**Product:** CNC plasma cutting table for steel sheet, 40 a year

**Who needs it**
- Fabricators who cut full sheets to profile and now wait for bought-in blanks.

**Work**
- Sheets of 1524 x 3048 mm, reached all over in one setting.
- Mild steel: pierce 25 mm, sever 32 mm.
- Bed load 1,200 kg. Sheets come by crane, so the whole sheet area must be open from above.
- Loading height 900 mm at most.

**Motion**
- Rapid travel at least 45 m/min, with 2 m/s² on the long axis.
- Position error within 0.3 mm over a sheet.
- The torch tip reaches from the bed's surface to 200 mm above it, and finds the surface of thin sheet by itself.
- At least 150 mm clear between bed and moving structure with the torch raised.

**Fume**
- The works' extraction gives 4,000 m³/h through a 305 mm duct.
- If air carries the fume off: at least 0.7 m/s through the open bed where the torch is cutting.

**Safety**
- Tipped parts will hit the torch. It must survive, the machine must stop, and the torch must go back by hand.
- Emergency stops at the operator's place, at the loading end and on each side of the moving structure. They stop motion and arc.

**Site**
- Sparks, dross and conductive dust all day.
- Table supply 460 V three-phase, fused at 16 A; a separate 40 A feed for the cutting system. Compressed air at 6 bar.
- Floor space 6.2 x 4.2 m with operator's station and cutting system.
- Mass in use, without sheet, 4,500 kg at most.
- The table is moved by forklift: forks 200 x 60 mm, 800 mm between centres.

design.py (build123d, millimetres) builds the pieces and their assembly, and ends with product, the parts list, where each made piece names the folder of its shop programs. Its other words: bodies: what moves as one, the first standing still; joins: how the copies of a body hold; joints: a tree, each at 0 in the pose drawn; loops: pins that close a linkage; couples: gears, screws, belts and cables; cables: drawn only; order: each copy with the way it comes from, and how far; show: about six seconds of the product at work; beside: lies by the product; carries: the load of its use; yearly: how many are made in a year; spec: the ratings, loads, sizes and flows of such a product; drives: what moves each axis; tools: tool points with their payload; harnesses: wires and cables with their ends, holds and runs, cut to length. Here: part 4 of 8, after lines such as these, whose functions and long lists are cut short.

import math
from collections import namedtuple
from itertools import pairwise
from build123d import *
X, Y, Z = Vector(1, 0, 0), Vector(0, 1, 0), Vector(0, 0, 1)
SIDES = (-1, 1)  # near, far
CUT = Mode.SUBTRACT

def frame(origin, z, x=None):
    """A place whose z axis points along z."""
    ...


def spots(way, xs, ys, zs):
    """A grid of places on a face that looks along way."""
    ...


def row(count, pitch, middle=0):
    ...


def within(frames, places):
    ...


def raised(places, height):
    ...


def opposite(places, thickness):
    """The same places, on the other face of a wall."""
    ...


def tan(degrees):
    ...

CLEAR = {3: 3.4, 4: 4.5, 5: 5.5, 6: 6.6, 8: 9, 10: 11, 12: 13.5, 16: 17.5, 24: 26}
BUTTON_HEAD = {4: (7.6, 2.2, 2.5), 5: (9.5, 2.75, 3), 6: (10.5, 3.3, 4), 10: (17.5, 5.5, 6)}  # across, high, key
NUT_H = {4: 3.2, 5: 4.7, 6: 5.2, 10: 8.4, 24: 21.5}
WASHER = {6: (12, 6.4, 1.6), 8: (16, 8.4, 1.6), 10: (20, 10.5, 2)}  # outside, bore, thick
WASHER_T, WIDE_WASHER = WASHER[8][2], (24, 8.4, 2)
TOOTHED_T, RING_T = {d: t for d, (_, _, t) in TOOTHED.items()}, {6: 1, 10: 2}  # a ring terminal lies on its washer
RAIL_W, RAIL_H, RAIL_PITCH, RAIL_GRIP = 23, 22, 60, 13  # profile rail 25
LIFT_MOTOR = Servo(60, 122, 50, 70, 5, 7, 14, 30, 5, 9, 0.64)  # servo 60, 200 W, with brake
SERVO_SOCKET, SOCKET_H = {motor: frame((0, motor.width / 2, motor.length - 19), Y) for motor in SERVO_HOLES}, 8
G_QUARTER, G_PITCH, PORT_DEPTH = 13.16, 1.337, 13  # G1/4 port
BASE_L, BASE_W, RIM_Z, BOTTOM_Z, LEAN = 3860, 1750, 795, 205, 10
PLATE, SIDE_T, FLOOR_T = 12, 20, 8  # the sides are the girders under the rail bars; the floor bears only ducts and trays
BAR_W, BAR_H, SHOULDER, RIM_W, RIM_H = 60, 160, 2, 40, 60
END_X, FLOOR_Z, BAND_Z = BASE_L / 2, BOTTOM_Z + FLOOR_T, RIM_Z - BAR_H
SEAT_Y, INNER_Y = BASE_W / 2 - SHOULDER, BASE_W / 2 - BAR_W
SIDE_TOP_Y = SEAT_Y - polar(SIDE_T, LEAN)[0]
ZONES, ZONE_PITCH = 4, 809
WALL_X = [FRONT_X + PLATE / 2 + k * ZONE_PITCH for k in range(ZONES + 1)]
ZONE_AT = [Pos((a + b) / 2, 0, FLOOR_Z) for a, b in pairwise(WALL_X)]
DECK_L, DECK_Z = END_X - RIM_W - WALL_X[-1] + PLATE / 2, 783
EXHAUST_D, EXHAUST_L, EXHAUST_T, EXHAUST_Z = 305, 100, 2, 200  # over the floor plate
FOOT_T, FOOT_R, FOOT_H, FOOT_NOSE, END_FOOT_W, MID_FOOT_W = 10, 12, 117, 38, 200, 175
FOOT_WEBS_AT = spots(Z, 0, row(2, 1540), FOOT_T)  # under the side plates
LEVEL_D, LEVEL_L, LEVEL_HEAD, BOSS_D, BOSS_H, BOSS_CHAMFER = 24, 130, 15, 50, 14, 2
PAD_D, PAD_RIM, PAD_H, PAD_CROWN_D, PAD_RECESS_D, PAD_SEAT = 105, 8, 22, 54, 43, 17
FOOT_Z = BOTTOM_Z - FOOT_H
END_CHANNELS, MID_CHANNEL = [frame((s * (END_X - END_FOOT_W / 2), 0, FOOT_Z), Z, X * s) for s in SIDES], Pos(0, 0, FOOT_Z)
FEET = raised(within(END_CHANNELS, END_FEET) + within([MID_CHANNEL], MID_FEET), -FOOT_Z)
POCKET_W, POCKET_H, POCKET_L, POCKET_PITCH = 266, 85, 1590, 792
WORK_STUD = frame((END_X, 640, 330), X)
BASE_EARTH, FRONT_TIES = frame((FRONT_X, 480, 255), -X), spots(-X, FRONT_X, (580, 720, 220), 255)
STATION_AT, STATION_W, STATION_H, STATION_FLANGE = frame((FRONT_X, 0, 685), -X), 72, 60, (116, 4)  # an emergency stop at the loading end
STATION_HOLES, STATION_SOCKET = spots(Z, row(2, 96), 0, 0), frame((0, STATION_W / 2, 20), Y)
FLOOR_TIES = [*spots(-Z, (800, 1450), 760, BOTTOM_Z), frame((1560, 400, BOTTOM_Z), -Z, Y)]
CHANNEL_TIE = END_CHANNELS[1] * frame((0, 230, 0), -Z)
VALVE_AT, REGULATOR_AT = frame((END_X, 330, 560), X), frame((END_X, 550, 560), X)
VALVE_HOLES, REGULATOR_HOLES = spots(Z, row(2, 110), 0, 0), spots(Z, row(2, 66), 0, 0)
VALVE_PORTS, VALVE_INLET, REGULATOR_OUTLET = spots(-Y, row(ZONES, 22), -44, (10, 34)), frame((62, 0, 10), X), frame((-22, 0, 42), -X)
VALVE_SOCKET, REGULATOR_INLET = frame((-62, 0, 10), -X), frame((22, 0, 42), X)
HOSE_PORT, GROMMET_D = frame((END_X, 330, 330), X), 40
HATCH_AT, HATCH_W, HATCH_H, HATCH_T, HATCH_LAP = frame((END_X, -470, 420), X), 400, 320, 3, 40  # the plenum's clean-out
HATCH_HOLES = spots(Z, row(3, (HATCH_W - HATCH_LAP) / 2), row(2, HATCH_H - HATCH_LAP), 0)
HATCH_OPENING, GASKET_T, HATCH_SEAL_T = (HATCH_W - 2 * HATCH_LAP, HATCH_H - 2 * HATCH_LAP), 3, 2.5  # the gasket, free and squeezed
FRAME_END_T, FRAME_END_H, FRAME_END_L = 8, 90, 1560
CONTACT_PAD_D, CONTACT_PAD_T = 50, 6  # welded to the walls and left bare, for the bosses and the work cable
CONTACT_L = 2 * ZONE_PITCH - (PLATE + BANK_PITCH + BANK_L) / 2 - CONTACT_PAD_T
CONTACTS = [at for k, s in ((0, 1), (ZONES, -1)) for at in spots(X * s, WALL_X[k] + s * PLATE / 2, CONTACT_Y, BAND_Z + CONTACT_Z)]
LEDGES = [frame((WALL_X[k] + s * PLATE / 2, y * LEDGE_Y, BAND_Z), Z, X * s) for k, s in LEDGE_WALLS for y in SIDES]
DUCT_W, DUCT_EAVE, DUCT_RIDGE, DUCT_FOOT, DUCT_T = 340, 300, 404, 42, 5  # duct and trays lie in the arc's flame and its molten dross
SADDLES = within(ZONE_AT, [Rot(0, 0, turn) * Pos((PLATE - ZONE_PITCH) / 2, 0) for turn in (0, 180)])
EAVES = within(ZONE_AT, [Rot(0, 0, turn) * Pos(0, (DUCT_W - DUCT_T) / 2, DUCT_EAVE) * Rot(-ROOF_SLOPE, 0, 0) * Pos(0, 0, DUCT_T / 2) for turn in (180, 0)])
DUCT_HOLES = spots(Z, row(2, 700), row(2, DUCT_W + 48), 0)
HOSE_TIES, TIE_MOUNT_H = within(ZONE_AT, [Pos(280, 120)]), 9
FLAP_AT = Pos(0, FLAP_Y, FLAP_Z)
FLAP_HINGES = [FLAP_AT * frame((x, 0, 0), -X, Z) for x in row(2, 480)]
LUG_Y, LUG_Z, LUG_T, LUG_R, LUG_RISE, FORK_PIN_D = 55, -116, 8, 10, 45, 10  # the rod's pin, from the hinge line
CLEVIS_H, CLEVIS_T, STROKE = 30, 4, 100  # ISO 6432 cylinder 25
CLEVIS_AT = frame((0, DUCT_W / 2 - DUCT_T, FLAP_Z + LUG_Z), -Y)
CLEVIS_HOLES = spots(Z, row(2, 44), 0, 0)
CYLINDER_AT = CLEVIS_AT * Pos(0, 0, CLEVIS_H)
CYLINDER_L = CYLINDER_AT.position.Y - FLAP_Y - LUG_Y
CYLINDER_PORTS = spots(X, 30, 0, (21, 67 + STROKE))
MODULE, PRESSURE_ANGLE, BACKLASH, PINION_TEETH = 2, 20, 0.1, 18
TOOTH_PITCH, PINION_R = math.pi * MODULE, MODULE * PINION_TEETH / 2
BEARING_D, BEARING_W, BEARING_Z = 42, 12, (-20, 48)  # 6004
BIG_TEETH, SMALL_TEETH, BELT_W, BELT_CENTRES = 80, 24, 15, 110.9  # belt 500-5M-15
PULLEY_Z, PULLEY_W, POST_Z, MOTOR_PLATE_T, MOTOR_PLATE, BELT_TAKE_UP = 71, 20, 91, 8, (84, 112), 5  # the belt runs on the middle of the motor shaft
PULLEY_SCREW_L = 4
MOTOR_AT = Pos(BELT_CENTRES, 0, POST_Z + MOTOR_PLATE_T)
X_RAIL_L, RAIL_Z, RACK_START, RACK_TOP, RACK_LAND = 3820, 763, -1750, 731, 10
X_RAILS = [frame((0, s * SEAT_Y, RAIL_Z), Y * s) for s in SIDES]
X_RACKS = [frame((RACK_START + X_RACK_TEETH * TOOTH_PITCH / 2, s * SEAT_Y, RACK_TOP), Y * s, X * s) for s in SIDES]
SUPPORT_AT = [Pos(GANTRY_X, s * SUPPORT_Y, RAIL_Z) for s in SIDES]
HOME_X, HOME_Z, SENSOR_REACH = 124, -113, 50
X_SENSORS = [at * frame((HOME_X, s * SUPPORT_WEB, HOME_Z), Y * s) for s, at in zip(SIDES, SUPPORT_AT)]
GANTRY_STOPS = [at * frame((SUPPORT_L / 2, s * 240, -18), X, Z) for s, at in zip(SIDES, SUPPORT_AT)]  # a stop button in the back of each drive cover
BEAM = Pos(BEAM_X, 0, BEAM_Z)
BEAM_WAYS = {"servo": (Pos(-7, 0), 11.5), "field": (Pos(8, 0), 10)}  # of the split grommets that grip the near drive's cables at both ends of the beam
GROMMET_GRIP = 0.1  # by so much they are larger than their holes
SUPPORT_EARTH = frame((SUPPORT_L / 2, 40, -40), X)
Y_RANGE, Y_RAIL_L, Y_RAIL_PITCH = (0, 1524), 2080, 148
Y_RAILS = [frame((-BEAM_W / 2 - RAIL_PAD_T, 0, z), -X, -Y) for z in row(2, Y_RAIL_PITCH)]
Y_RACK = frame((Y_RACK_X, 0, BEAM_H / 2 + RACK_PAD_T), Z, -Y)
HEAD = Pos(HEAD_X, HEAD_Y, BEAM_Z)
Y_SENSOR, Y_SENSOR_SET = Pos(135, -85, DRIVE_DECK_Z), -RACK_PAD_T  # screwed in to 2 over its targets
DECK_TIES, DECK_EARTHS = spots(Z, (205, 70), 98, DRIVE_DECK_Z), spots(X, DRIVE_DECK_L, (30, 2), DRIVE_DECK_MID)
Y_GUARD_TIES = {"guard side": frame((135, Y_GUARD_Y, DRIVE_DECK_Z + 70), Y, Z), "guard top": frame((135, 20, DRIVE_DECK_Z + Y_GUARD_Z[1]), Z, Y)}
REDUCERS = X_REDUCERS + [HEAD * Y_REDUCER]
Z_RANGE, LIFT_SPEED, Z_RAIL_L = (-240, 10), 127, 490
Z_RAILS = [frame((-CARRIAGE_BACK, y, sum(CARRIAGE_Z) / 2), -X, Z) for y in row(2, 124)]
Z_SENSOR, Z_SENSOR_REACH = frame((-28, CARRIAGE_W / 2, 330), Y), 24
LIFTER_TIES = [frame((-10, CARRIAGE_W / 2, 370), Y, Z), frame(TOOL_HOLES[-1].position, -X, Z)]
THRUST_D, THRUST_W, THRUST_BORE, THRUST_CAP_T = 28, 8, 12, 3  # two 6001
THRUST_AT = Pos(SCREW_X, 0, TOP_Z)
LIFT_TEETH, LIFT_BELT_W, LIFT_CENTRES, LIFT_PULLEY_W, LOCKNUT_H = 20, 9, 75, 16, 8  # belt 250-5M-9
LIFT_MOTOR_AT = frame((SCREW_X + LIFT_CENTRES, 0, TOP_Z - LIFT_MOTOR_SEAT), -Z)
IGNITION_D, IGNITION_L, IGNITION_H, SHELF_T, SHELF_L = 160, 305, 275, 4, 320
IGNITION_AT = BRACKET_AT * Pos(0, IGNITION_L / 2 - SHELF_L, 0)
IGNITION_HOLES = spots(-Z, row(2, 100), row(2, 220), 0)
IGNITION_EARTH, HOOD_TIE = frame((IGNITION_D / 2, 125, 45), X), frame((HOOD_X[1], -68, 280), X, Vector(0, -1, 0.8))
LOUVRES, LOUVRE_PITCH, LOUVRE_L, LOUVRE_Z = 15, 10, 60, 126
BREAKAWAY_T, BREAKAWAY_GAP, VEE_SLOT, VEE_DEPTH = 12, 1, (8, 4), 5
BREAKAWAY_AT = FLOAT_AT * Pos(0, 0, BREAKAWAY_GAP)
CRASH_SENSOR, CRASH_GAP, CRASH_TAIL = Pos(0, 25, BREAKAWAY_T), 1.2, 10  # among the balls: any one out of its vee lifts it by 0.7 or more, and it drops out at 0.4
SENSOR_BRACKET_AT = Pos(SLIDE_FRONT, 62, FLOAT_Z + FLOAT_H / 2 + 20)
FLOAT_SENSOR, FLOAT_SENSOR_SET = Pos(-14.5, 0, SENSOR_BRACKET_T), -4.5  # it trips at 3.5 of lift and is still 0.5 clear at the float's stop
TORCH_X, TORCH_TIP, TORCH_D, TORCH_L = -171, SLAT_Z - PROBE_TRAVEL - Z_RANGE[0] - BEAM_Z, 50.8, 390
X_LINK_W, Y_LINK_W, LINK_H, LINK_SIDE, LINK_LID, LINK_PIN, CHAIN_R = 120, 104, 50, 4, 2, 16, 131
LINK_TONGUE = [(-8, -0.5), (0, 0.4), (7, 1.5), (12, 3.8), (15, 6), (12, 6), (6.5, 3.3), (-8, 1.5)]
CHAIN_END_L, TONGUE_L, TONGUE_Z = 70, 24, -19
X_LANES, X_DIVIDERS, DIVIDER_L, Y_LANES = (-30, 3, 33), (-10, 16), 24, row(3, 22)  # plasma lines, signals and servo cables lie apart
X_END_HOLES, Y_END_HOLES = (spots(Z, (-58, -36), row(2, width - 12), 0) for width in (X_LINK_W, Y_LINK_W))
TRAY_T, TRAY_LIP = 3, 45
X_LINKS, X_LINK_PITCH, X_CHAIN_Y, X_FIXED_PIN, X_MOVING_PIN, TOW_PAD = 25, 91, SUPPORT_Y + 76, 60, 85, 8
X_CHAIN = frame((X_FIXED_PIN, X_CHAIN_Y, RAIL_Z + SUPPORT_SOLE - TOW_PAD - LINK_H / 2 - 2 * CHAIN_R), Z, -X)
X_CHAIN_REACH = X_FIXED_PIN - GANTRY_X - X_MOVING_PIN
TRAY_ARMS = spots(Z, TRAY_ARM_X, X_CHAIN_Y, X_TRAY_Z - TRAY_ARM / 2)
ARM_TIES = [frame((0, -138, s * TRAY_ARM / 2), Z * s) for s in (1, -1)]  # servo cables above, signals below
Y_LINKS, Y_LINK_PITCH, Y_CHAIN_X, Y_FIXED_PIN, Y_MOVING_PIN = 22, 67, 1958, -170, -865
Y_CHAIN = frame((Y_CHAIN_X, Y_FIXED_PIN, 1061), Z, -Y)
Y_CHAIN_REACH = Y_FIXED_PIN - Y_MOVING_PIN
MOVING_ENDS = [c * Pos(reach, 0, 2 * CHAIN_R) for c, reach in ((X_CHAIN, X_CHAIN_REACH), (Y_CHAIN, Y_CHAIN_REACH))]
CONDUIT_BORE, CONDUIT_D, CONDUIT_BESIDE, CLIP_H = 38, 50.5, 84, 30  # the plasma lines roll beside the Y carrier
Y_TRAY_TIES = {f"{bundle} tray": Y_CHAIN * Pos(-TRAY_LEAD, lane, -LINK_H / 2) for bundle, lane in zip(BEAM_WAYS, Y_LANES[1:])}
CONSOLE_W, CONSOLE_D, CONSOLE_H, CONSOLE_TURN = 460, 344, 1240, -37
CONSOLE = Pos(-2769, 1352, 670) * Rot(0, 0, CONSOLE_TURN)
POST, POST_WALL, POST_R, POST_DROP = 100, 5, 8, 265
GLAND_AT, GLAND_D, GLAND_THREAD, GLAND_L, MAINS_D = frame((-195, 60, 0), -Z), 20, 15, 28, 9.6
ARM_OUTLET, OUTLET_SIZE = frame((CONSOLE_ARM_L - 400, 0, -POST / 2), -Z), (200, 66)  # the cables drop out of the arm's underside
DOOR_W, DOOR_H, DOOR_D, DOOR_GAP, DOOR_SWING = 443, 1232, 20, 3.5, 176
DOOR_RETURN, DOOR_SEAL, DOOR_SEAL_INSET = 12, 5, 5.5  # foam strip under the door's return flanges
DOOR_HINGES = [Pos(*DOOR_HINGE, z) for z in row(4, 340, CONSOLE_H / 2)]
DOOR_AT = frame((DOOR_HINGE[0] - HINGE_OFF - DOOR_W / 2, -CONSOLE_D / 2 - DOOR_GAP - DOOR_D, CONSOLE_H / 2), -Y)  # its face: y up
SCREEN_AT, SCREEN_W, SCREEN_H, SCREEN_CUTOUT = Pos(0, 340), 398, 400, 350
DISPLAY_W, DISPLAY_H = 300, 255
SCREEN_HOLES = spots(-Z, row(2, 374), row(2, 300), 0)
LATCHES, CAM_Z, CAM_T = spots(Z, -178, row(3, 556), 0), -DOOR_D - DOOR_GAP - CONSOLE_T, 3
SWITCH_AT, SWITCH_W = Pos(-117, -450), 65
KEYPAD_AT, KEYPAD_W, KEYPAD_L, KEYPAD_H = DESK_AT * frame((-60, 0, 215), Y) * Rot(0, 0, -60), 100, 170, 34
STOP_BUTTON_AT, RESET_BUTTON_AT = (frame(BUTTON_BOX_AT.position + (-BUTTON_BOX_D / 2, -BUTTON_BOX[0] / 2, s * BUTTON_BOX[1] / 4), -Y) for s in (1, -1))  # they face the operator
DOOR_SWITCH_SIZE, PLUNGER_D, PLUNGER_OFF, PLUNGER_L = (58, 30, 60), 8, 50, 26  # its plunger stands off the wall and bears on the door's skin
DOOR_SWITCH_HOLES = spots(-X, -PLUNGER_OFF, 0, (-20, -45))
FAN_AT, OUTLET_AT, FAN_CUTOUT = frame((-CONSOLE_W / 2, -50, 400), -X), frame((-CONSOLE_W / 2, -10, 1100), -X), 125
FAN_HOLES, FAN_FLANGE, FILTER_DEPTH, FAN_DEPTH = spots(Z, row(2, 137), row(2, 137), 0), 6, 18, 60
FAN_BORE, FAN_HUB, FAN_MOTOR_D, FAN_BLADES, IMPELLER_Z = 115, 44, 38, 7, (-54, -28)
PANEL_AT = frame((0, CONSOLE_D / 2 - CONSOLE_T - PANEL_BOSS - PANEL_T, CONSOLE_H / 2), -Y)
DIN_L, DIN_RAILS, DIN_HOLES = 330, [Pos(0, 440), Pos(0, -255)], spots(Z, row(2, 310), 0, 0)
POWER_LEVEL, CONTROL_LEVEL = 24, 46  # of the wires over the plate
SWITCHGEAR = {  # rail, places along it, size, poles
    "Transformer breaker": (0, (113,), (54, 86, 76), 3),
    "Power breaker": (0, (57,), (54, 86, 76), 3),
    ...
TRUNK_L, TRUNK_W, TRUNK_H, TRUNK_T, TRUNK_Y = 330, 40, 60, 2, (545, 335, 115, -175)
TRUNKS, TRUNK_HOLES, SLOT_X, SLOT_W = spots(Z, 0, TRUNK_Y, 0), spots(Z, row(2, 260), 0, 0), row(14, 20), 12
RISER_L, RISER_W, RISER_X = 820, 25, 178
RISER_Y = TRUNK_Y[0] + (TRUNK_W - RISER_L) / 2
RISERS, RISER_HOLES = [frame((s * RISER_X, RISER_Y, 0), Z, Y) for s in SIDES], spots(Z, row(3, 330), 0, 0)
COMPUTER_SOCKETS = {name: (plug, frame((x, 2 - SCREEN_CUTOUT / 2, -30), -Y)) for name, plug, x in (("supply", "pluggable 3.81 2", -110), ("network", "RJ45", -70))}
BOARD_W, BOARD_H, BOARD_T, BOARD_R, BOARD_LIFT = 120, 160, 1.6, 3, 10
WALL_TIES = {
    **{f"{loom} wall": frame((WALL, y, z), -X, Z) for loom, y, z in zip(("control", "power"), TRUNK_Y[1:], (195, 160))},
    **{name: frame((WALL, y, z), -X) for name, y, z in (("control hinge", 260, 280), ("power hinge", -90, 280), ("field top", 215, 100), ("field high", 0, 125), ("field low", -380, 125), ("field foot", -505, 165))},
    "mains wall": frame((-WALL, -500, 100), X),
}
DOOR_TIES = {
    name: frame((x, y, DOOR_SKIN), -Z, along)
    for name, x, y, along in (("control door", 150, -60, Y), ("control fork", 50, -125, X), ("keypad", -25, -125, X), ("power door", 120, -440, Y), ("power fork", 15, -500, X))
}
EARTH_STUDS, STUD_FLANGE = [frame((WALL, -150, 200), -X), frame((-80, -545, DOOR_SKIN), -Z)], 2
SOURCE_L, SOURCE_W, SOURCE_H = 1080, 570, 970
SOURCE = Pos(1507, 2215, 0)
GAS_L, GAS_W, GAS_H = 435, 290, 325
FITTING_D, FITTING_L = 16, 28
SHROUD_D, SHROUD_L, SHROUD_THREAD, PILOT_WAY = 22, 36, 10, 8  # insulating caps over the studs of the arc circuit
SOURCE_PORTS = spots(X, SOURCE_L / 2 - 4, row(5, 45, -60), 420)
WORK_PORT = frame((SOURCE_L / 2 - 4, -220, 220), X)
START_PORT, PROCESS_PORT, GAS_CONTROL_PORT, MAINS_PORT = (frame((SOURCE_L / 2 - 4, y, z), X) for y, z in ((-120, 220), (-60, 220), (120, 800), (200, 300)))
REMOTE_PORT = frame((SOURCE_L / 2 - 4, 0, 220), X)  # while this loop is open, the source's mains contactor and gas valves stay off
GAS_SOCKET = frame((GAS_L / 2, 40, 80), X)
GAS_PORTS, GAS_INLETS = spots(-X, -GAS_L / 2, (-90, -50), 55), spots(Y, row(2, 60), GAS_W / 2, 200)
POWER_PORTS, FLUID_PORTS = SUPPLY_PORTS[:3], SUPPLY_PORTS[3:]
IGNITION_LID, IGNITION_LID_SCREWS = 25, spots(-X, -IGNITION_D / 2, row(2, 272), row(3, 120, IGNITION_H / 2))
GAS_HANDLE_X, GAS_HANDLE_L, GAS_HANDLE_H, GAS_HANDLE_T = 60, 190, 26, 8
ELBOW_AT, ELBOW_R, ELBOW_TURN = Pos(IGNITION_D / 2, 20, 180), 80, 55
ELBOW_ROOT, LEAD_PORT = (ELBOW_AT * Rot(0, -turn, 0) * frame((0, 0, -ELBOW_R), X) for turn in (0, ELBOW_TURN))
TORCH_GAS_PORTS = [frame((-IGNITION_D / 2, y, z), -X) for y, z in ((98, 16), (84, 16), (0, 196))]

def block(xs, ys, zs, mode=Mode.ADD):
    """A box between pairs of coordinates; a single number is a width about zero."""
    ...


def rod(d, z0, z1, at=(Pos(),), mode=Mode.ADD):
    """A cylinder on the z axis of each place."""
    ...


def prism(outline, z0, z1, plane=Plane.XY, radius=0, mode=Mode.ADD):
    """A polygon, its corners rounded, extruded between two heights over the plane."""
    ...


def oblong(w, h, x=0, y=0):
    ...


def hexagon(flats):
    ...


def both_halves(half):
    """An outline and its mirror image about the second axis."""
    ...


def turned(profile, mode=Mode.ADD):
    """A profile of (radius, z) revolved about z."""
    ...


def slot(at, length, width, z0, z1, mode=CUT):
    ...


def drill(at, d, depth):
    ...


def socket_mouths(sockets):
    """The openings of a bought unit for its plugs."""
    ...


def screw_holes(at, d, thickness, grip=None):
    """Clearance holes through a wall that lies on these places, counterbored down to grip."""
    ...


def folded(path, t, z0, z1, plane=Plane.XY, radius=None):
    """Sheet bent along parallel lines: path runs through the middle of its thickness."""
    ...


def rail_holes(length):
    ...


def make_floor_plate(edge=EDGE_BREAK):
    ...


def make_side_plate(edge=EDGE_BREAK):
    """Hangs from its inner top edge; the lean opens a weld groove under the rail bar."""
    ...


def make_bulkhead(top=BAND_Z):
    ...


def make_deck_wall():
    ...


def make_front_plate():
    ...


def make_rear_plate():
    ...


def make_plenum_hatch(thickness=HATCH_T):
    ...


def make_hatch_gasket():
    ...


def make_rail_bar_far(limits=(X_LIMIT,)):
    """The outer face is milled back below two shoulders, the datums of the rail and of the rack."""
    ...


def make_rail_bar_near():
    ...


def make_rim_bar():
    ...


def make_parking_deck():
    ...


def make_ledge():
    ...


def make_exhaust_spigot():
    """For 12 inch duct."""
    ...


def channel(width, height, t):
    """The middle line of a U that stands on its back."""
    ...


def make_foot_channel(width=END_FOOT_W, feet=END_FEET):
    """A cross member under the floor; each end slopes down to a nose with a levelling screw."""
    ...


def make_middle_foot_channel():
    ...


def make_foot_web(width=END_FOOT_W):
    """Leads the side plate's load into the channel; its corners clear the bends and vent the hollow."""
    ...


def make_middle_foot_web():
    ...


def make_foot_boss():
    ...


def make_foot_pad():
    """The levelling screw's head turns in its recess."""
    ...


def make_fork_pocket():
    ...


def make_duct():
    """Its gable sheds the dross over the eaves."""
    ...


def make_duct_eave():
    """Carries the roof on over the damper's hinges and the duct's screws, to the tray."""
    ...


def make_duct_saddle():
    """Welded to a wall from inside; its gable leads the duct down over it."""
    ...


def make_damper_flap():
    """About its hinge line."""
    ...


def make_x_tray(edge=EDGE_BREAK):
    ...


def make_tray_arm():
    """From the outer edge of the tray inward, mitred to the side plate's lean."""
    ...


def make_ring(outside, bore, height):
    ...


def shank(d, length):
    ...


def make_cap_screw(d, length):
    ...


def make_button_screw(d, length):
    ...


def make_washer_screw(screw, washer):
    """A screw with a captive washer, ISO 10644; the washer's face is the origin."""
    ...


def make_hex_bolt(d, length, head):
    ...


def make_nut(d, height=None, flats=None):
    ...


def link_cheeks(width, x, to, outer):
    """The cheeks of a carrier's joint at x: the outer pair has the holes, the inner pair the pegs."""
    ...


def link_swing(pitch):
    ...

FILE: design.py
def make_carrier_link(pitch, width, dividers=()):
    """An enclosed link; a curved tongue closes the gap that opens on the outside of the bend."""
    half, inside, lid = LINK_H / 2, width - 4 * LINK_SIDE - 0.4, LINK_H / 2 - LINK_LID
    gap = math.ceil(half * tan(link_swing(pitch) / 2)) + 1
    with BuildPart() as part:
        block((lid, pitch - lid), width, LINK_H)
        block((0, pitch), inside, 2 * lid, CUT)
        block((0.3, pitch - 0.3), width, (-half, -lid))
        block((gap, pitch - gap), width, (lid, half))
        for y in dividers:
            block(row(2, DIVIDER_L, pitch / 2), row(2, LINK_LID, y), 2 * lid)
        link_cheeks(width, 0, lid, True)
        link_cheeks(width, pitch, pitch - lid, False)
        prism([(pitch + x, z - lid) for x, z in LINK_TONGUE], 0.5 - inside / 2, inside / 2 - 0.5, Plane.XZ)
    return part.part


def make_carrier_end(moving, width, lanes, holes):
    """Bolted through its sides; the cables are tied to the tongues of its comb."""
    lid = LINK_H / 2 - LINK_LID
    with BuildPart() as part:
        block((-CHAIN_END_L, -lid), width, LINK_H)
        block((-CHAIN_END_L, 0), width - 24, 2 * lid, CUT)
        block((-CHAIN_END_L, 5 - CHAIN_END_L), width, (-lid, TONGUE_Z))
        for lane in lanes:
            block((-CHAIN_END_L - TONGUE_L, -CHAIN_END_L), (lane - 7, lane + 7), (TONGUE_Z - 3, TONGUE_Z))
        link_cheeks(width, 0, -lid, moving)
        rod(CLEAR[6], -LINK_H, LINK_H, holes, CUT)
    return part.part


def make_tie_base():
    with BuildPart() as part:
        block(24, 12, (0, TIE_MOUNT_H))
        block(12, 12, (3, TIE_MOUNT_H - 3), CUT)
    return part.part


def make_tie_mount():
    with BuildPart() as part:
        add(make_tie_base())
        turned([*shank(6, 10), (0, 0)])
    return part.part


def make_conduit_clip():
    bore = spots(X, 0, 0, CLIP_H)
    with BuildPart() as part:
        rod(CONDUIT_D + 6, -10, 10, bore)
        block(20, 30, (0, CLIP_H))
        rod(CONDUIT_D, -10, 10, bore, CUT)
        turned([*shank(6, 12), (0, 0)])
    return part.part


def carrier_pins(links, pitch, reach):
    """The pins of a carrier whose moving end lies reach ahead of its fixed end: along the tray, round the bend and back."""

    def along(s, lower):
        swept = min(max(s - lower, 0) / CHAIN_R, math.pi)
        return min(s, lower) + CHAIN_R * math.sin(swept) - max(s - lower - math.pi * CHAIN_R, 0), CHAIN_R * (1 - math.cos(swept))

    lower = (links * pitch - math.pi * CHAIN_R + reach) / 2
    for _ in range(4):
        s, pins = 0, [(0, 0)]
        for _ in range(links):
            for _ in range(5):
                s += pitch - math.dist(along(s, lower), pins[-1])
            pins.append(along(s, lower))
        lower += (reach - pins[-1][0]) / 2
    return pins


def carrier_headings(*chain):
    return [abs(math.degrees(math.atan2(b[1] - a[1], b[0] - a[0]))) for a, b in pairwise(carrier_pins(*chain))]


def carrier_bends(*chain):
    return [b - a for a, b in pairwise([0, *carrier_headings(*chain)])]


def carrier_links(at, *chain):
    return [at * Pos(x, 0, z) * Rot(0, -heading, 0) for (x, z), heading in zip(carrier_pins(*chain), carrier_headings(*chain))]


# ================================================================ Bought: air
def make_cylinder_barrel():
    """From its rear pin; mini eye 25."""
    with BuildPart() as part:
        block(16, 20, (-10, 12))
        rod(27, 12, 76 + STROKE)
        rod(30, 0, 18, spots(Z, 0, 0, (12, 58 + STROKE)))
        rod(22, 76 + STROKE, 98 + STROKE)
        rod(12, -30, 0, CYLINDER_PORTS)  # push-in 6 with speed control
        rod(10.1, 80, 98 + STROKE, mode=CUT)
        rod(8.02, -8, 8, spots(X, 0, 0, 0), CUT)
    return part.part


def make_cylinder_rod():
    """With its fork."""
    with BuildPart() as part:
        rod(10, 80.2, CYLINDER_L - 40)
        block(20, 20, (CYLINDER_L - 40, CYLINDER_L + 12))
        block(LUG_T + 2, 20, (CYLINDER_L - 20, CYLINDER_L + 12), CUT)
        rod(10, -10, 10, spots(X, 0, 0, CYLINDER_L), CUT)
    return part.part


def make_clevis_foot():
    with BuildPart() as part:
        block(24, 24, (0, CLEVIS_H + 10))
        block(16.1, 24, (0, CLEVIS_H + 10), CUT)
        block(58, 30, (0, CLEVIS_T))
        rod(8, -12, 12, spots(X, 0, 0, CLEVIS_H), CUT)
        screw_holes(CLEVIS_HOLES, 6, CLEVIS_T)
    return part.part


def make_valve_island():
    with BuildPart() as part:
        block(124, 60, (0, 20))
        for x in row(ZONES, 22):
            block((x - 9, x + 9), (-30, 60), (20, 48))
        rod(11, -14, 0, VALVE_PORTS)
        rod(12, 0, SOCKET_H, [VALVE_SOCKET])
        screw_holes(VALVE_HOLES, 6, 20)
    return part.part


def make_filter_regulator():
    upright = spots(Y, 0, 0, 42)
    with BuildPart() as part:
        block(80, 30, (0, 20))
        block(44, 44, (20, 64))
        rod(38, -105, 0, upright)
        rod(32, 0, 70, upright)
        rod(40, 64, 84)
        drill([REGULATOR_INLET], G_QUARTER, PORT_DEPTH)  # G1/4 port
        screw_holes(REGULATOR_HOLES, 6, 20)
    return part.part


def make_grommet(wall, d=GROMMET_D):
    r = d / 2
    with BuildPart() as part:
        turned([(r - 4, 3), (r + 3, 3), (r + 3, 0), (r, 0), (r, -wall), (r + 1, -wall), (r - 1, -wall - 4), (r - 4, -wall - 4)])
    return part.part


def make_split_grommet(wall):
    """It closes round the cables, and its hole presses it shut on them."""
    with BuildPart() as part:
        add(make_grommet(wall, GROMMET_D + GROMMET_GRIP))
        rod(GROMMET_D - 4, -wall - 4, 3)
        for at, d in BEAM_WAYS.values():
            rod(d, -wall - 4, 3, [at], CUT)
    return part.part


# ================================================================ Bought: plasma system; the torch's z = 0 is its tip
def make_torch_body():
    with BuildPart() as part:
        turned([(5, 55), (17, 55), (17, 70), (24, 70), (24, 85), (28.5, 85), (28.5, 149), (TORCH_D / 2, 152), (22, 152), (22, 170), (1.8, 170), (1.8, 76), (2.5, 76), (2.5, 66), (5, 66)])
        rod(2.5, 55, 170, [Pos(8, 0)], CUT)  # plasma gas
        rod(2.5, 70, 170, [Pos(0, 19.5)], CUT)  # shield gas
        rod(2, 66, 170, [Pos(-3.8, 0)], CUT)  # coolant return
    return part.part


def make_torch_sleeve():
    r = TORCH_D / 2
    with BuildPart() as part:
        turned([(22, 152), (r, 152), (r, TORCH_L - 25), (r - 1.5, TORCH_L - 23), (r - 1.5, TORCH_L - 14), (r, TORCH_L - 12), (r, TORCH_L), (0, TORCH_L), (0, TORCH_L - 30), (22, TORCH_L - 30)])
    return part.part


def make_coolant_tube():
    with BuildPart() as part:
        turned([(1.8, 21), (2.5, 21), (2.5, 76), (1.8, 76)])
    return part.part


def make_electrode():
    with BuildPart() as part:
        turned([(0, 14), (3.5, 14), (5, 18), (5, 50), (6.5, 50), (6.5, 55), (5, 55), (5, 64), (3.4, 64), (3.4, 19), (0, 19)])
    return part.part


def make_swirl_ring():
    with BuildPart() as part:
        turned([(5.05, 36), (9, 36), (9, 55), (8.4, 55), (8.4, 44), (5.05, 44)])
        rod(1, -6, 6, [Rot(0, 0, a) * Pos(6.2, 0, 40) * Rot(25, 0, 0) for a in range(0, 360, 60)], CUT)
    return part.part


def make_nozzle():
    with BuildPart() as part:
        turned([(0.7, 7), (3, 7), (11.5, 28), (11.5, 48), (13.5, 48), (13.5, 55), (9.05, 55), (9.05, 36), (7.5, 36), (7.5, 24), (4, 12.5), (0.7, 11)])
    return part.part


def make_nozzle_cap():
    with BuildPart() as part:
        turned([(11.55, 30), (17, 30), (20, 36), (20, 68), (17, 68), (17, 53), (13.6, 53), (13.6, 48), (11.55, 48)])
        with PolarLocations(15, 4):
            Box(10, 3, 63, mode=CUT)  # shield gas ports
    return part.part


def make_shield():
    with BuildPart() as part:
        turned([(1.6, 0), (6, 0), (15, 10), (15, 26), (18, 26), (18, 30), (13, 30), (13, 14), (4.5, 3), (1.6, 3)])
    return part.part


def make_shield_cap():
    with BuildPart() as part:
        turned([(15.05, 9), (20, 11), (24, 19), (24, 38), (26, 40), (26, 46), (27.5, 48), (27.5, 84), (24, 84), (24, 68), (22, 66), (22, 26), (15.05, 26)])
    return part.part


def make_ignition_console():
    """Stands on z = 0; the louvres look to -x and the fittings to +x."""
    front = -IGNITION_D / 2
    with BuildPart() as part:
        prism(oblong(IGNITION_D, IGNITION_L), 0, IGNITION_H, radius=4)
        with BuildSketch(*[Plane.XZ.offset(y) for y in row(2, LOUVRE_L + 20)]):
            with Locations(*[(front, z) for z in (*row(LOUVRES, LOUVRE_PITCH, LOUVRE_Z), 22)]):
                Polygon((0, -3), (0, 4), (-4, -3), align=None)
        extrude(amount=LOUVRE_L / 2, both=True)
        block((front, front + 1), row(2, 1.5, IGNITION_LID - IGNITION_L / 2), (0, IGNITION_H), CUT)  # seam of the lid
        rod(BUTTON_HEAD[4][0], 0, BUTTON_HEAD[4][1], IGNITION_LID_SCREWS)
        rod(FITTING_D, 0, FITTING_L, POWER_PORTS)
        drill(FLUID_PORTS, G_QUARTER, PORT_DEPTH)
        with BuildSketch(Plane(ELBOW_ROOT)):
            Circle(TORCH_D / 2)
        revolve(axis=Axis(ELBOW_AT.position, -Y), revolution_arc=ELBOW_TURN)
        rod(10, 0, FITTING_L / 4, TORCH_GAS_PORTS)
        drill([*IGNITION_HOLES, IGNITION_EARTH], 6, 12)
    return part.part


def make_terminal_shroud(way):
    """Screwed over a live stud with a spanner; its nose closes round the cable's insulation."""
    with BuildPart() as part:
        rod(SHROUD_D, 0, SHROUD_L)
        chamfer(part.edges().sort_by(Axis.Z)[-1], 1.5)
        prism(hexagon(SHROUD_D + 2), 0, 6)
        rod(FITTING_D, 0, FITTING_L + 4, mode=CUT)
        rod(way, 0, SHROUD_L, mode=CUT)
    return part.part


def make_hose_nipple():
    with BuildPart() as part:
        rod(G_QUARTER, 3 - PORT_DEPTH, FITTING_L)
        for z0, z1 in ((0, 7), (12, FITTING_L)):  # body and union nut
            prism(hexagon(19), z0, z1)
        rod(7, -PORT_DEPTH, FITTING_L, mode=CUT)
    return part.part


def make_plasma_source():
    with BuildPart() as part:
        prism(oblong(SOURCE_L - 8, SOURCE_W - 8), 110, SOURCE_H - 30, radius=10)
        prism(oblong(SOURCE_L, SOURCE_W), SOURCE_H - 30, SOURCE_H, radius=12)  # lid
        prism(oblong(SOURCE_L, SOURCE_W), 90, 140, radius=12)  # plinth
        prism(oblong(70, SOURCE_W, 35 - SOURCE_L / 2), 140, SOURCE_H - 30, radius=12)  # front panel
        rod(100, -20, 20, spots(Y, row(2, SOURCE_L - 200), row(2, SOURCE_W - 120), 50))  # wheels
        for s in SIDES:
            rod(12, 0, 3, spots(Y * s, row(3, 470, 30), s * (SOURCE_W / 2 - 4), (160, SOURCE_H - 45)))  # screws of the side panels
        slot(spots(-X, -SOURCE_L / 2, 0, row(12, 36, 450)), SOURCE_W - 160, 16, -6, 0)  # air inlet
        rod(FITTING_D, 0, FITTING_L, [*SOURCE_PORTS, WORK_PORT])
        rod(2 * FITTING_D, 0, FITTING_L, [MAINS_PORT])
        rod(12, 0, SOCKET_H, [REMOTE_PORT])
        socket_mouths(("D-sub 9", port) for port in (START_PORT, PROCESS_PORT, GAS_CONTROL_PORT))
    return part.part


def make_gas_console():
    with BuildPart() as part:
        prism(oblong(GAS_L, GAS_W), 15, GAS_H, radius=6)
        rod(30, 0, 15, spots(Z, row(2, GAS_L - 60), row(2, GAS_W - 60), 0))
        folded([(GAS_HANDLE_X + x, GAS_H + GAS_HANDLE_H - z) for x, z in channel(GAS_HANDLE_L, GAS_HANDLE_H, GAS_HANDLE_T)], GAS_HANDLE_T, -10, 10, Plane.XZ)
        rod(FITTING_D, 0, FITTING_L, GAS_PORTS + GAS_INLETS)
        socket_mouths([("D-sub 9", GAS_SOCKET)])
    return part.part


# ================================================================ Bought: console
def make_door_gasket():
    """A frame of foam strip, which the door squeezes by a third."""
    with BuildPart() as part:
        with BuildSketch():
            for inset, mode in ((DOOR_SEAL_INSET, Mode.ADD), (DOOR_SEAL_INSET + DOOR_SEAL, CUT)):
                Rectangle(DOOR_W - 2 * inset, DOOR_H - 2 * inset, mode=mode)
        extrude(amount=DOOR_SEAL)
    return part.part


def make_cable_gland():
    """M20 x 1.5; its cap nut closes the seal on the mains cable."""
    r, bore = GLAND_D / 2, MAINS_D / 2
    with BuildPart() as part:
        for z0, z1 in ((0, 5), (9, 19)):
            prism(hexagon(24), z0, z1)
        turned([(0, -GLAND_THREAD), (r, -GLAND_THREAD), (r, 19), (r + 1.5, 19), (r + 1, GLAND_L - 4), (r - 2, GLAND_L), (0, GLAND_L)])
        turned([(0, -GLAND_THREAD), (7, -GLAND_THREAD), (7, 10), (bore, 14), (bore, GLAND_L), (0, GLAND_L)], CUT)
    return part.part


def make_outlet_grommet():
    """Lines the slot by which the cables leave the console's arm."""
    length, width = OUTLET_SIZE
    with BuildPart() as part:
        for more, z0, z1 in ((6, 0, 3), (0, -POST_WALL, 0), (2, -POST_WALL - 2, -POST_WALL)):
            slot([Pos()], length + more, width + more, z0, z1, Mode.ADD)
        slot([Pos()], length - 6, width - 6, -POST_WALL - 2, 3)
    return part.part


def make_panel_computer():
    with BuildPart() as part:
        prism(oblong(SCREEN_W, SCREEN_H), 0, 8, radius=4)
        prism(oblong(DISPLAY_W + 36, DISPLAY_H + 44), 8, 12, radius=4)
        block(DISPLAY_W, DISPLAY_H, (2, 12), CUT)
        block(SCREEN_CUTOUT - 4, SCREEN_CUTOUT - 4, (-65, 0))
        drill(SCREEN_HOLES, 4, 6)
        socket_mouths(COMPUTER_SOCKETS.values())
    return part.part


def make_touch_screen():
    with BuildPart() as part:
        block(DISPLAY_W - 3, DISPLAY_H - 3, (2, 5))
    return part.part


def make_keypad():
    with BuildPart() as part:
        prism(oblong(KEYPAD_W, KEYPAD_L), 0, KEYPAD_H, radius=14)
        fillet(part.edges().group_by(Axis.Z)[-1], 5)
        block(76, (38, 72), (KEYPAD_H - 1, KEYPAD_H), CUT)
        with Locations((0, -22, KEYPAD_H)), GridLocations(19, 20, 4, 5):
            Box(14, 14, 2)
    return part.part


def make_keypad_socket():
    with BuildPart() as part:
        rod(16, -14, 0)
        prism(hexagon(19), 0, 5)
    return part.part


def make_latch_housing():
    with BuildPart() as part:
        turned([(4.05, CAM_Z + 0.2), (8, CAM_Z + 0.2), (8, 0), (12, 0), (12, 3), (10, 6), (7.05, 6), (7.05, 0), (4.05, 0)])
    return part.part


def make_latch_spindle():
    with BuildPart() as part:
        rod(14, 0.1, 6)
        rod(8, CAM_Z, 0.1)
        block(6, 6, (CAM_Z - CAM_T, CAM_Z))
        block(14, 2, (3, 6), CUT)
        drill([Pos(0, 0, CAM_Z - CAM_T) * Rot(180, 0, 0)], 4, 9)
    return part.part


def make_latch_cam():
    """The tongue's edges are bent back to ramps, which draw the door onto its gasket."""
    ramp = [(3, CAM_Z), (11, CAM_Z - 4)]
    with BuildPart() as part:
        prism(oblong(18, 16, -1), CAM_Z - CAM_T, CAM_Z, radius=3)
        prism(both_halves([*ramp, *((y, z - CAM_T) for y, z in reversed(ramp))]), -26, -8, Plane.YZ)
        block(6, 6, (CAM_Z - CAM_T, CAM_Z), CUT)
    return part.part


def make_switch_plate():
    with BuildPart() as part:
        prism(oblong(SWITCH_W, SWITCH_W), 0, 8, radius=5)
        rod(22, -16, 0)  # 22 device
        rod(8.1, -16, 8, mode=CUT)
    return part.part


def make_switch_knob():
    with BuildPart() as part:
        rod(8, -15, 8.1)
        rod(38, 8.1, 16)
        prism(oblong(12, 44), 16, 34, radius=4)
    return part.part


def make_stop_collar():
    with BuildPart() as part:
        turned([(4.05, -16), (11, -16), (11, 0), (30, 0), (30, 2), (15, 2), (15, 14), (4.05, 14)])  # 22 device
    return part.part


def make_stop_mushroom():
    with BuildPart() as part:
        turned([(0, -10), (4, -10), (4, 18), (20, 18), (20, 26), (14, 31), (0, 33)])
    return part.part


def make_stop_station():
    """A sealed box with its operator, its contacts and an M12 socket."""
    with BuildPart() as part:
        prism(oblong(STATION_FLANGE[0], STATION_W), 0, STATION_FLANGE[1], radius=6)
        prism(oblong(STATION_W, STATION_W), 0, STATION_H, radius=6)
        rod(30, STATION_H, STATION_H + 14)
        rod(8.1, STATION_H - 16, STATION_H + 14, mode=CUT)
        rod(12, 0, SOCKET_H, [STATION_SOCKET])
        screw_holes(STATION_HOLES, 6, STATION_FLANGE[1])
    return part.part


def make_reset_collar():
    with BuildPart() as part:
        turned([(4.05, -16), (11, -16), (11, 0), (15, 0), (15, 10), (14, 12), (11.6, 12), (11.6, 4), (4.05, 4)])  # 22 device
    return part.part


def make_reset_head():
    with BuildPart() as part:
        turned([(0, -10), (4, -10), (4, 7), (11.5, 7), (11.5, 12), (0, 12)])
    return part.part


def make_door_switch():
    width, height, depth = DOOR_SWITCH_SIZE
    with BuildPart() as part:
        prism(oblong(width, height, width / 2 - PLUNGER_OFF), -depth, 0, radius=2)
        drill([Pos()], PLUNGER_D + 0.1, 22)
        drill(DOOR_SWITCH_HOLES, 4, 12)
    return part.part


def make_door_switch_plunger():
    with BuildPart() as part:
        rod(PLUNGER_D, -20, PLUNGER_L)
        fillet(part.edges().sort_by(Axis.Z)[-1], 2)
    return part.part


def make_contact_block(width, depth):
    """Screws onto its operator from behind the panel."""
    with BuildPart() as part:
        prism(oblong(width, width), -depth, 0, radius=4)
        drill([Pos()], 22, 16)
    return part.part


def make_outlet_filter(depth=FILTER_DEPTH):
    """A louvred filter, screwed over its cut-out."""
    with BuildPart() as part:
        prism(oblong(FAN_CUTOUT + 24, FAN_CUTOUT + 24), 0, FAN_FLANGE, radius=5)
        block(FAN_CUTOUT - 1, FAN_CUTOUT - 1, (-depth, 0))
        slot(spots(Z, 0, row(8, 15), 0), FAN_BORE, 8, 0, FAN_FLANGE)
        rod(FAN_BORE, -depth, 0, mode=CUT)
        screw_holes(FAN_HOLES, 4, FAN_FLANGE)
    return part.part


def make_filter_fan():
    """A deeper filter, with the fan's motor on four struts."""
    with BuildPart() as part:
        add(make_outlet_filter(FAN_DEPTH))
        with Locations((0, 0, 2 - FAN_DEPTH)), PolarLocations(FAN_BORE / 3, 4, 45):
            Box(FAN_BORE / 2, 5, 4)
        rod(FAN_MOTOR_D, -FAN_DEPTH, IMPELLER_Z[1] - 2)
    return part.part


def make_fan_impeller():
    low, high = IMPELLER_Z
    with BuildPart() as part:
        with Locations((0, 0, (low + high) / 2)), PolarLocations(FAN_BORE / 3, FAN_BLADES):
            Box(FAN_BORE / 2.5, 32, 1.5, rotation=(40, 0, 0))
        rod(FAN_BORE - 3, low, high, mode=Mode.INTERSECT)
        rod(FAN_HUB, low, high)
        rod(FAN_MOTOR_D + 0.1, low, high - 2, mode=CUT)
    return part.part


def make_din_rail():
    """DIN rail 35 x 7.5."""
    with BuildPart() as part:
        prism(both_halves([(13.5, 0), (13.5, 6.5), (17.5, 6.5), (17.5, 7.5), (12.5, 7.5), (12.5, 1)]), -DIN_L / 2, DIN_L / 2, Plane.YZ)
        screw_holes(DIN_HOLES, 5, 1)
    return part.part


def make_rail_device(name):
    """Switchgear that clips on a DIN rail, with a step for its terminals above and below."""
    _, _, (width, height, depth), poles = SWITCHGEAR[name]
    clamps = row(poles, width / poles)
    with BuildPart() as part:
        prism(both_halves([(height / 2, 3), (height / 2, depth - 22), (22.5, depth - 22), (22.5, depth)]), -width / 2, width / 2, Plane.YZ)
        prism(both_halves([(16.8, 0), (16.8, 6.5), (17.5, 6.5), (17.5, 7.5)]), -width, width, Plane.YZ, mode=CUT)
        drill(spots(Z, clamps, row(2, height - 8), depth - 22), 4, 4)
        drill([entry for s in SIDES for entry in spots(Y * s, clamps, s * height / 2, (POWER_LEVEL, CONTROL_LEVEL))], 4, 8)
    return part.part


def wiring_duct(length, width, gaps, gap_width, holes):
    with BuildPart() as part:
        block(length, width, (0, TRUNK_H))
        block(length, width - 2 * TRUNK_T, (TRUNK_T, TRUNK_H), CUT)
        for x in gaps:
            block(row(2, gap_width, x), width, (10, TRUNK_H), CUT)
        screw_holes(holes, 5, TRUNK_T)
    return part.part


def make_trunking():
    return wiring_duct(TRUNK_L, TRUNK_W, SLOT_X, SLOT_W, TRUNK_HOLES)


def make_riser():
    """Its fingers are broken out where a trunking meets it."""
    return wiring_duct(RISER_L, RISER_W, [y - RISER_Y for y in TRUNK_Y], TRUNK_W, RISER_HOLES)


def make_duct_lid(length, width):
    with BuildPart() as part:
        block(length, width + 1, (TRUNK_H - 3, TRUNK_H + 1.5))
        block(length, width, (0, TRUNK_H), CUT)
    return part.part


def make_panel_unit(size, holes, screw, sockets):
    """A case on a mounting flange."""
    width, height, depth = size
    with BuildPart() as part:
        block(width, height + 32, (0, 3))
        prism(oblong(width, height), 3, depth, radius=3)
        screw_holes(holes, screw, 3)
        socket_mouths(sockets.values())
    return part.part


def make_board_standoff():
    with BuildPart() as part:
        prism(hexagon(5.5), -BOARD_LIFT, 0)
        rod(3, -BOARD_LIFT - 6, -BOARD_LIFT)
        drill([Pos()], 3, 8)
    return part.part


def make_earth_stud():
    with BuildPart() as part:
        rod(13, 0, STUD_FLANGE)
        rod(6, STUD_FLANGE, 14)
    return part.part


# ================================================================ Places of the fasteners and repeated parts
X_RAIL_SCREWS = raised(within(X_RAILS, rail_holes(X_RAIL_L)), RAIL_GRIP)
Y_RAIL_SCREWS = raised(within(within([BEAM], Y_RAILS), rail_holes(Y_RAIL_L)), RAIL_GRIP)
Z_RAIL_SCREWS = raised(within(within([HEAD], Z_RAILS), rail_holes(Z_RAIL_L)), RAIL_GRIP)
RACKS = X_RACKS + [BEAM * Y_RACK]
MOTORS = within(REDUCERS, [MOTOR_AT])
SERVO_CASES = [at * Rot(0, 0, turn) for at, turn in zip([*MOTORS, HEAD * LIFT_MOTOR_AT], (0, 180, 0, 180))]
SMALL_PULLEYS = within(REDUCERS, [Pos(BELT_CENTRES, 0, PULLEY_Z)])
LIFT_PULLEYS = [HEAD * THRUST_AT * Pos(x, 0, LOCKNUT_H) for x in (0, LIFT_CENTRES)]
PULLEY_SCREWS = [at * frame((seat + PULLEY_SCREW_L, 0, LIFT_PULLEY_W / 2), X) for at, seat in zip(LIFT_PULLEYS, (4, LIFT_MOTOR.key_top))]
PINION_BEARINGS, SCREW_BEARINGS = within(REDUCERS, spots(Z, 0, 0, BEARING_Z)), within([HEAD * THRUST_AT], spots(Z, 0, 0, (-2 * THRUST_W, -THRUST_W)))
CLEVISES, CONTACT_SEATS = within(ZONE_AT, [CLEVIS_AT]), raised(CONTACTS, CONTACT_PAD_T + CONTACT_L + FRAME_END_T)
STOP_BUTTONS = [CONSOLE * STOP_BUTTON_AT, *GANTRY_STOPS]
CATHODE_STUDS, PILOT_STUDS = ([HEAD * IGNITION_AT * POWER_PORTS[k], SOURCE * SOURCE_PORTS[k]] for k in (0, 1))
HOME_SENSORS = X_SENSORS + [HEAD * Y_SENSOR]
SMALL_SENSORS = [HEAD * SENSOR_BRACKET_AT * FLOAT_SENSOR, HEAD * BREAKAWAY_AT * CRASH_SENSOR]
REAR_PINS = within(ZONE_AT, [CYLINDER_AT * frame((12, 0, 0), X)])
FORK_PINS = within(ZONE_AT, [CYLINDER_AT * frame((10, 0, CYLINDER_L), X)])
HINGES = within(ZONE_AT, FLAP_HINGES) + within([CONSOLE], DOOR_HINGES)
CARRIER_SCREWS = raised(within([X_CHAIN, MOVING_ENDS[0] * Rot(180, 0, 0)], X_END_HOLES) + within([Y_CHAIN, MOVING_ENDS[1]], Y_END_HOLES), LINK_H / 2)

X_CARRIER, Y_CARRIER = carrier_links(X_CHAIN, X_LINKS, X_LINK_PITCH, X_CHAIN_REACH), carrier_links(Y_CHAIN, Y_LINKS, Y_LINK_PITCH, Y_CHAIN_REACH)
DOOR, PANEL, CONSOLE_KNEE = CONSOLE * DOOR_AT, CONSOLE * PANEL_AT, CONSOLE * Pos(0, 0, -POST_DROP)
FILTER_HOLES = within([FAN_AT, OUTLET_AT], FAN_HOLES)
CONSOLE_FRONT = CONSOLE * frame((0, -CONSOLE_D / 2, CONSOLE_H / 2), -Y)
DEVICES = {name: within([PANEL * DIN_RAILS[rail]], spots(Z, xs, 0, 0)) for name, (rail, xs, _, _) in SWITCHGEAR.items()}
SENSOR_SETTINGS = (0, 0, Y_SENSOR_SET, SENSOR_REACH - Z_SENSOR_REACH, FLOAT_SENSOR_SET, CRASH_GAP - BREAKAWAY_GAP)
SENSORS = [at * Pos(0, 0, out) for at, out in zip([*HOME_SENSORS, HEAD * Z_SENSOR, *SMALL_SENSORS], SENSOR_SETTINGS)]
EARTH_SCREWS = [BASE_EARTH, SUPPORT_AT[1] * SUPPORT_EARTH, *within([HEAD], DECK_EARTHS), HEAD * IGNITION_AT * IGNITION_EARTH]
EARTH_NUTS = within([PANEL], raised(EARTH_STUDS, STUD_FLANGE))
TIE_MOUNTS = {
    **{f"zone {k + 1}": at for k, at in enumerate(HOSE_TIES)},
    **{f"{side} arm {k + 1}": at * tie for side, tie in zip(("on", "under"), ARM_TIES) for k, at in enumerate(TRAY_ARMS)},
    **{f"floor {k + 1}": at for k, at in enumerate(FLOOR_TIES)},
    **{f"front {k + 1}": at for k, at in enumerate(FRONT_TIES)},
    **{name: HEAD * at for name, at in zip(("cheek", "slide"), LIFTER_TIES)},
}
CONSOLE_TIES = {copy: {name: PANEL * at for name, at in ties.items()} for copy, ties in (("Console shell-1", WALL_TIES), ("Console door-1", DOOR_TIES))}
TIE_BRIDGES = {name: at for ties in CONSOLE_TIES.values() for name, at in ties.items() if name.startswith("power")} | {"channel": CHANNEL_TIE}
TIE_BASES_ON = {
    "Drive deck-1": {f"deck {k + 1}": HEAD * at for k, at in enumerate(DECK_TIES)},
    "Reducer guard far-1": {name: HEAD * at for name, at in Y_GUARD_TIES.items()},
    "Hood back-1": {"hood": HEAD * HOOD_TIE},
    "Y tray-1": Y_TRAY_TIES,
    **{copy: {name: at for name, at in ties.items() if name not in TIE_BRIDGES} for copy, ties in CONSOLE_TIES.items()},
}
TIE_BASES = {name: at for ties in TIE_BASES_ON.values() for name, at in ties.items()}


def in_mesh(reducer, rack):
    """The reducer's shaft, turned so that its teeth lie in the rack's gaps."""
    seen = Plane(reducer.inverse() * rack)
    toward = -seen.y_dir
    return reducer * Rot(0, 0, math.degrees(math.atan2(toward.Y, toward.X) + seen.origin.dot(Z.cross(toward)) / PINION_R) % (360 / PINION_TEETH))


PINIONS = [in_mesh(reducer, rack) for reducer, rack in zip(REDUCERS, RACKS)]


def placed(piece, places, origin=Pos()):
    return [origin * place * piece for place in places]


if __name__ == "__main__":
    assembly = Compound(children=[
        Pos(0, 0, BOTTOM_Z) * make_floor_plate(),  # Floor plate-1
        *placed(make_side_plate(), [Rot(0, 0, turn) * Pos(0, SIDE_TOP_Y, BAND_Z) * Rot(-LEAN, 0, 0) for turn in (180, 0)]),  # Side plate
        Pos(WALL_X[0], 0, FLOOR_Z) * make_front_plate(),  # Front plate-1
        *placed(make_bulkhead(), spots(Z, WALL_X[1:-1], 0, FLOOR_Z)),  # Bulkhead
        Pos(WALL_X[-1], 0, FLOOR_Z) * make_deck_wall(),  # Deck wall-1
        Pos(END_X - PLATE / 2, 0, FLOOR_Z) * make_rear_plate(),  # Rear plate-1
        Pos(0, -SEAT_Y, RAIL_Z) * make_rail_bar_near(),  # Rail bar near-1
        Pos(0, SEAT_Y, RAIL_Z) * make_rail_bar_far(),  # Rail bar far-1
        *placed(make_rim_bar(), spots(Z, (-END_X, END_X - RIM_W), 0, RIM_Z)),  # Rim bar
        Pos(END_X - RIM_W, 0, DECK_Z) * make_parking_deck(),  # Parking deck-1
        *placed(make_ledge(), LEDGES),  # Ledge
        frame((END_X, 0, FLOOR_Z + EXHAUST_Z), X) * make_exhaust_spigot(),  # Exhaust spigot-1
        HATCH_AT * make_hatch_gasket(),  # Hatch gasket-1
        HATCH_AT * Pos(0, 0, HATCH_SEAL_T) * make_plenum_hatch(),  # Plenum hatch-1
        *placed(make_button_screw(6, 16), raised(HATCH_HOLES, HATCH_SEAL_T + HATCH_T), HATCH_AT),  # Hatch screw
        *placed(make_fork_pocket(), spots(Z, row(2, POCKET_PITCH), 0, BOTTOM_Z - POCKET_H)),  # Fork pocket
        *placed(make_foot_channel(), END_CHANNELS),  # Foot channel
        MID_CHANNEL * make_middle_foot_channel(),  # Middle foot channel-1
        *placed(make_foot_web(), within(END_CHANNELS, FOOT_WEBS_AT)),  # Foot web
        *placed(make_middle_foot_web(), FOOT_WEBS_AT, MID_CHANNEL),  # Middle foot web
        *placed(make_foot_boss(), raised(FEET, FOOT_Z + FOOT_T)),  # Foot boss
        *placed(make_nut(LEVEL_D), raised(FEET, FOOT_Z - NUT_H[LEVEL_D])),  # Levelling nut
        *placed(make_hex_bolt(LEVEL_D, LEVEL_L, LEVEL_HEAD), opposite(FEET, -PAD_SEAT - LEVEL_HEAD)),  # Levelling screw
        *placed(make_foot_pad(), FEET),  # Foot pad
        *placed(make_tray_arm(), TRAY_ARMS),  # Tray arm
        X_CHAIN * Pos(0, 0, -LINK_H / 2 - TRAY_T) * make_x_tray(),  # X tray-1
        WORK_STUD * Pos(0, 0, CONTACT_PAD_T + RING_T[10]) * make_ring(*WASHER[10]),  # Work washer-1
        WORK_STUD * Pos(0, 0, CONTACT_PAD_T + RING_T[10] + WASHER[10][2]) * make_hex_bolt(10, 25, 6.4),  # Work stud-1
        VALVE_AT * make_valve_island(),  # Valve island-1
        REGULATOR_AT * make_filter_regulator(),  # Filter regulator-1
        *placed(make_cap_screw(6, 30), raised(within([VALVE_AT], VALVE_HOLES) + within([REGULATOR_AT], REGULATOR_HOLES), 20)),  # Air unit screw
        HOSE_PORT * make_grommet(PLATE),  # Hose grommet-1
        *placed(make_duct(), ZONE_AT),  # Duct
        *placed(make_duct_eave(), EAVES),  # Duct eave
        *placed(make_duct_saddle(), SADDLES),  # Duct saddle
        *placed(make_washer_screw(make_cap_screw(8, 16), WIDE_WASHER), raised(within(ZONE_AT, DUCT_HOLES), DUCT_T)),  # Duct screw
        *placed(make_damper_flap(), within(ZONE_AT, [FLAP_AT])),  # Damper flap
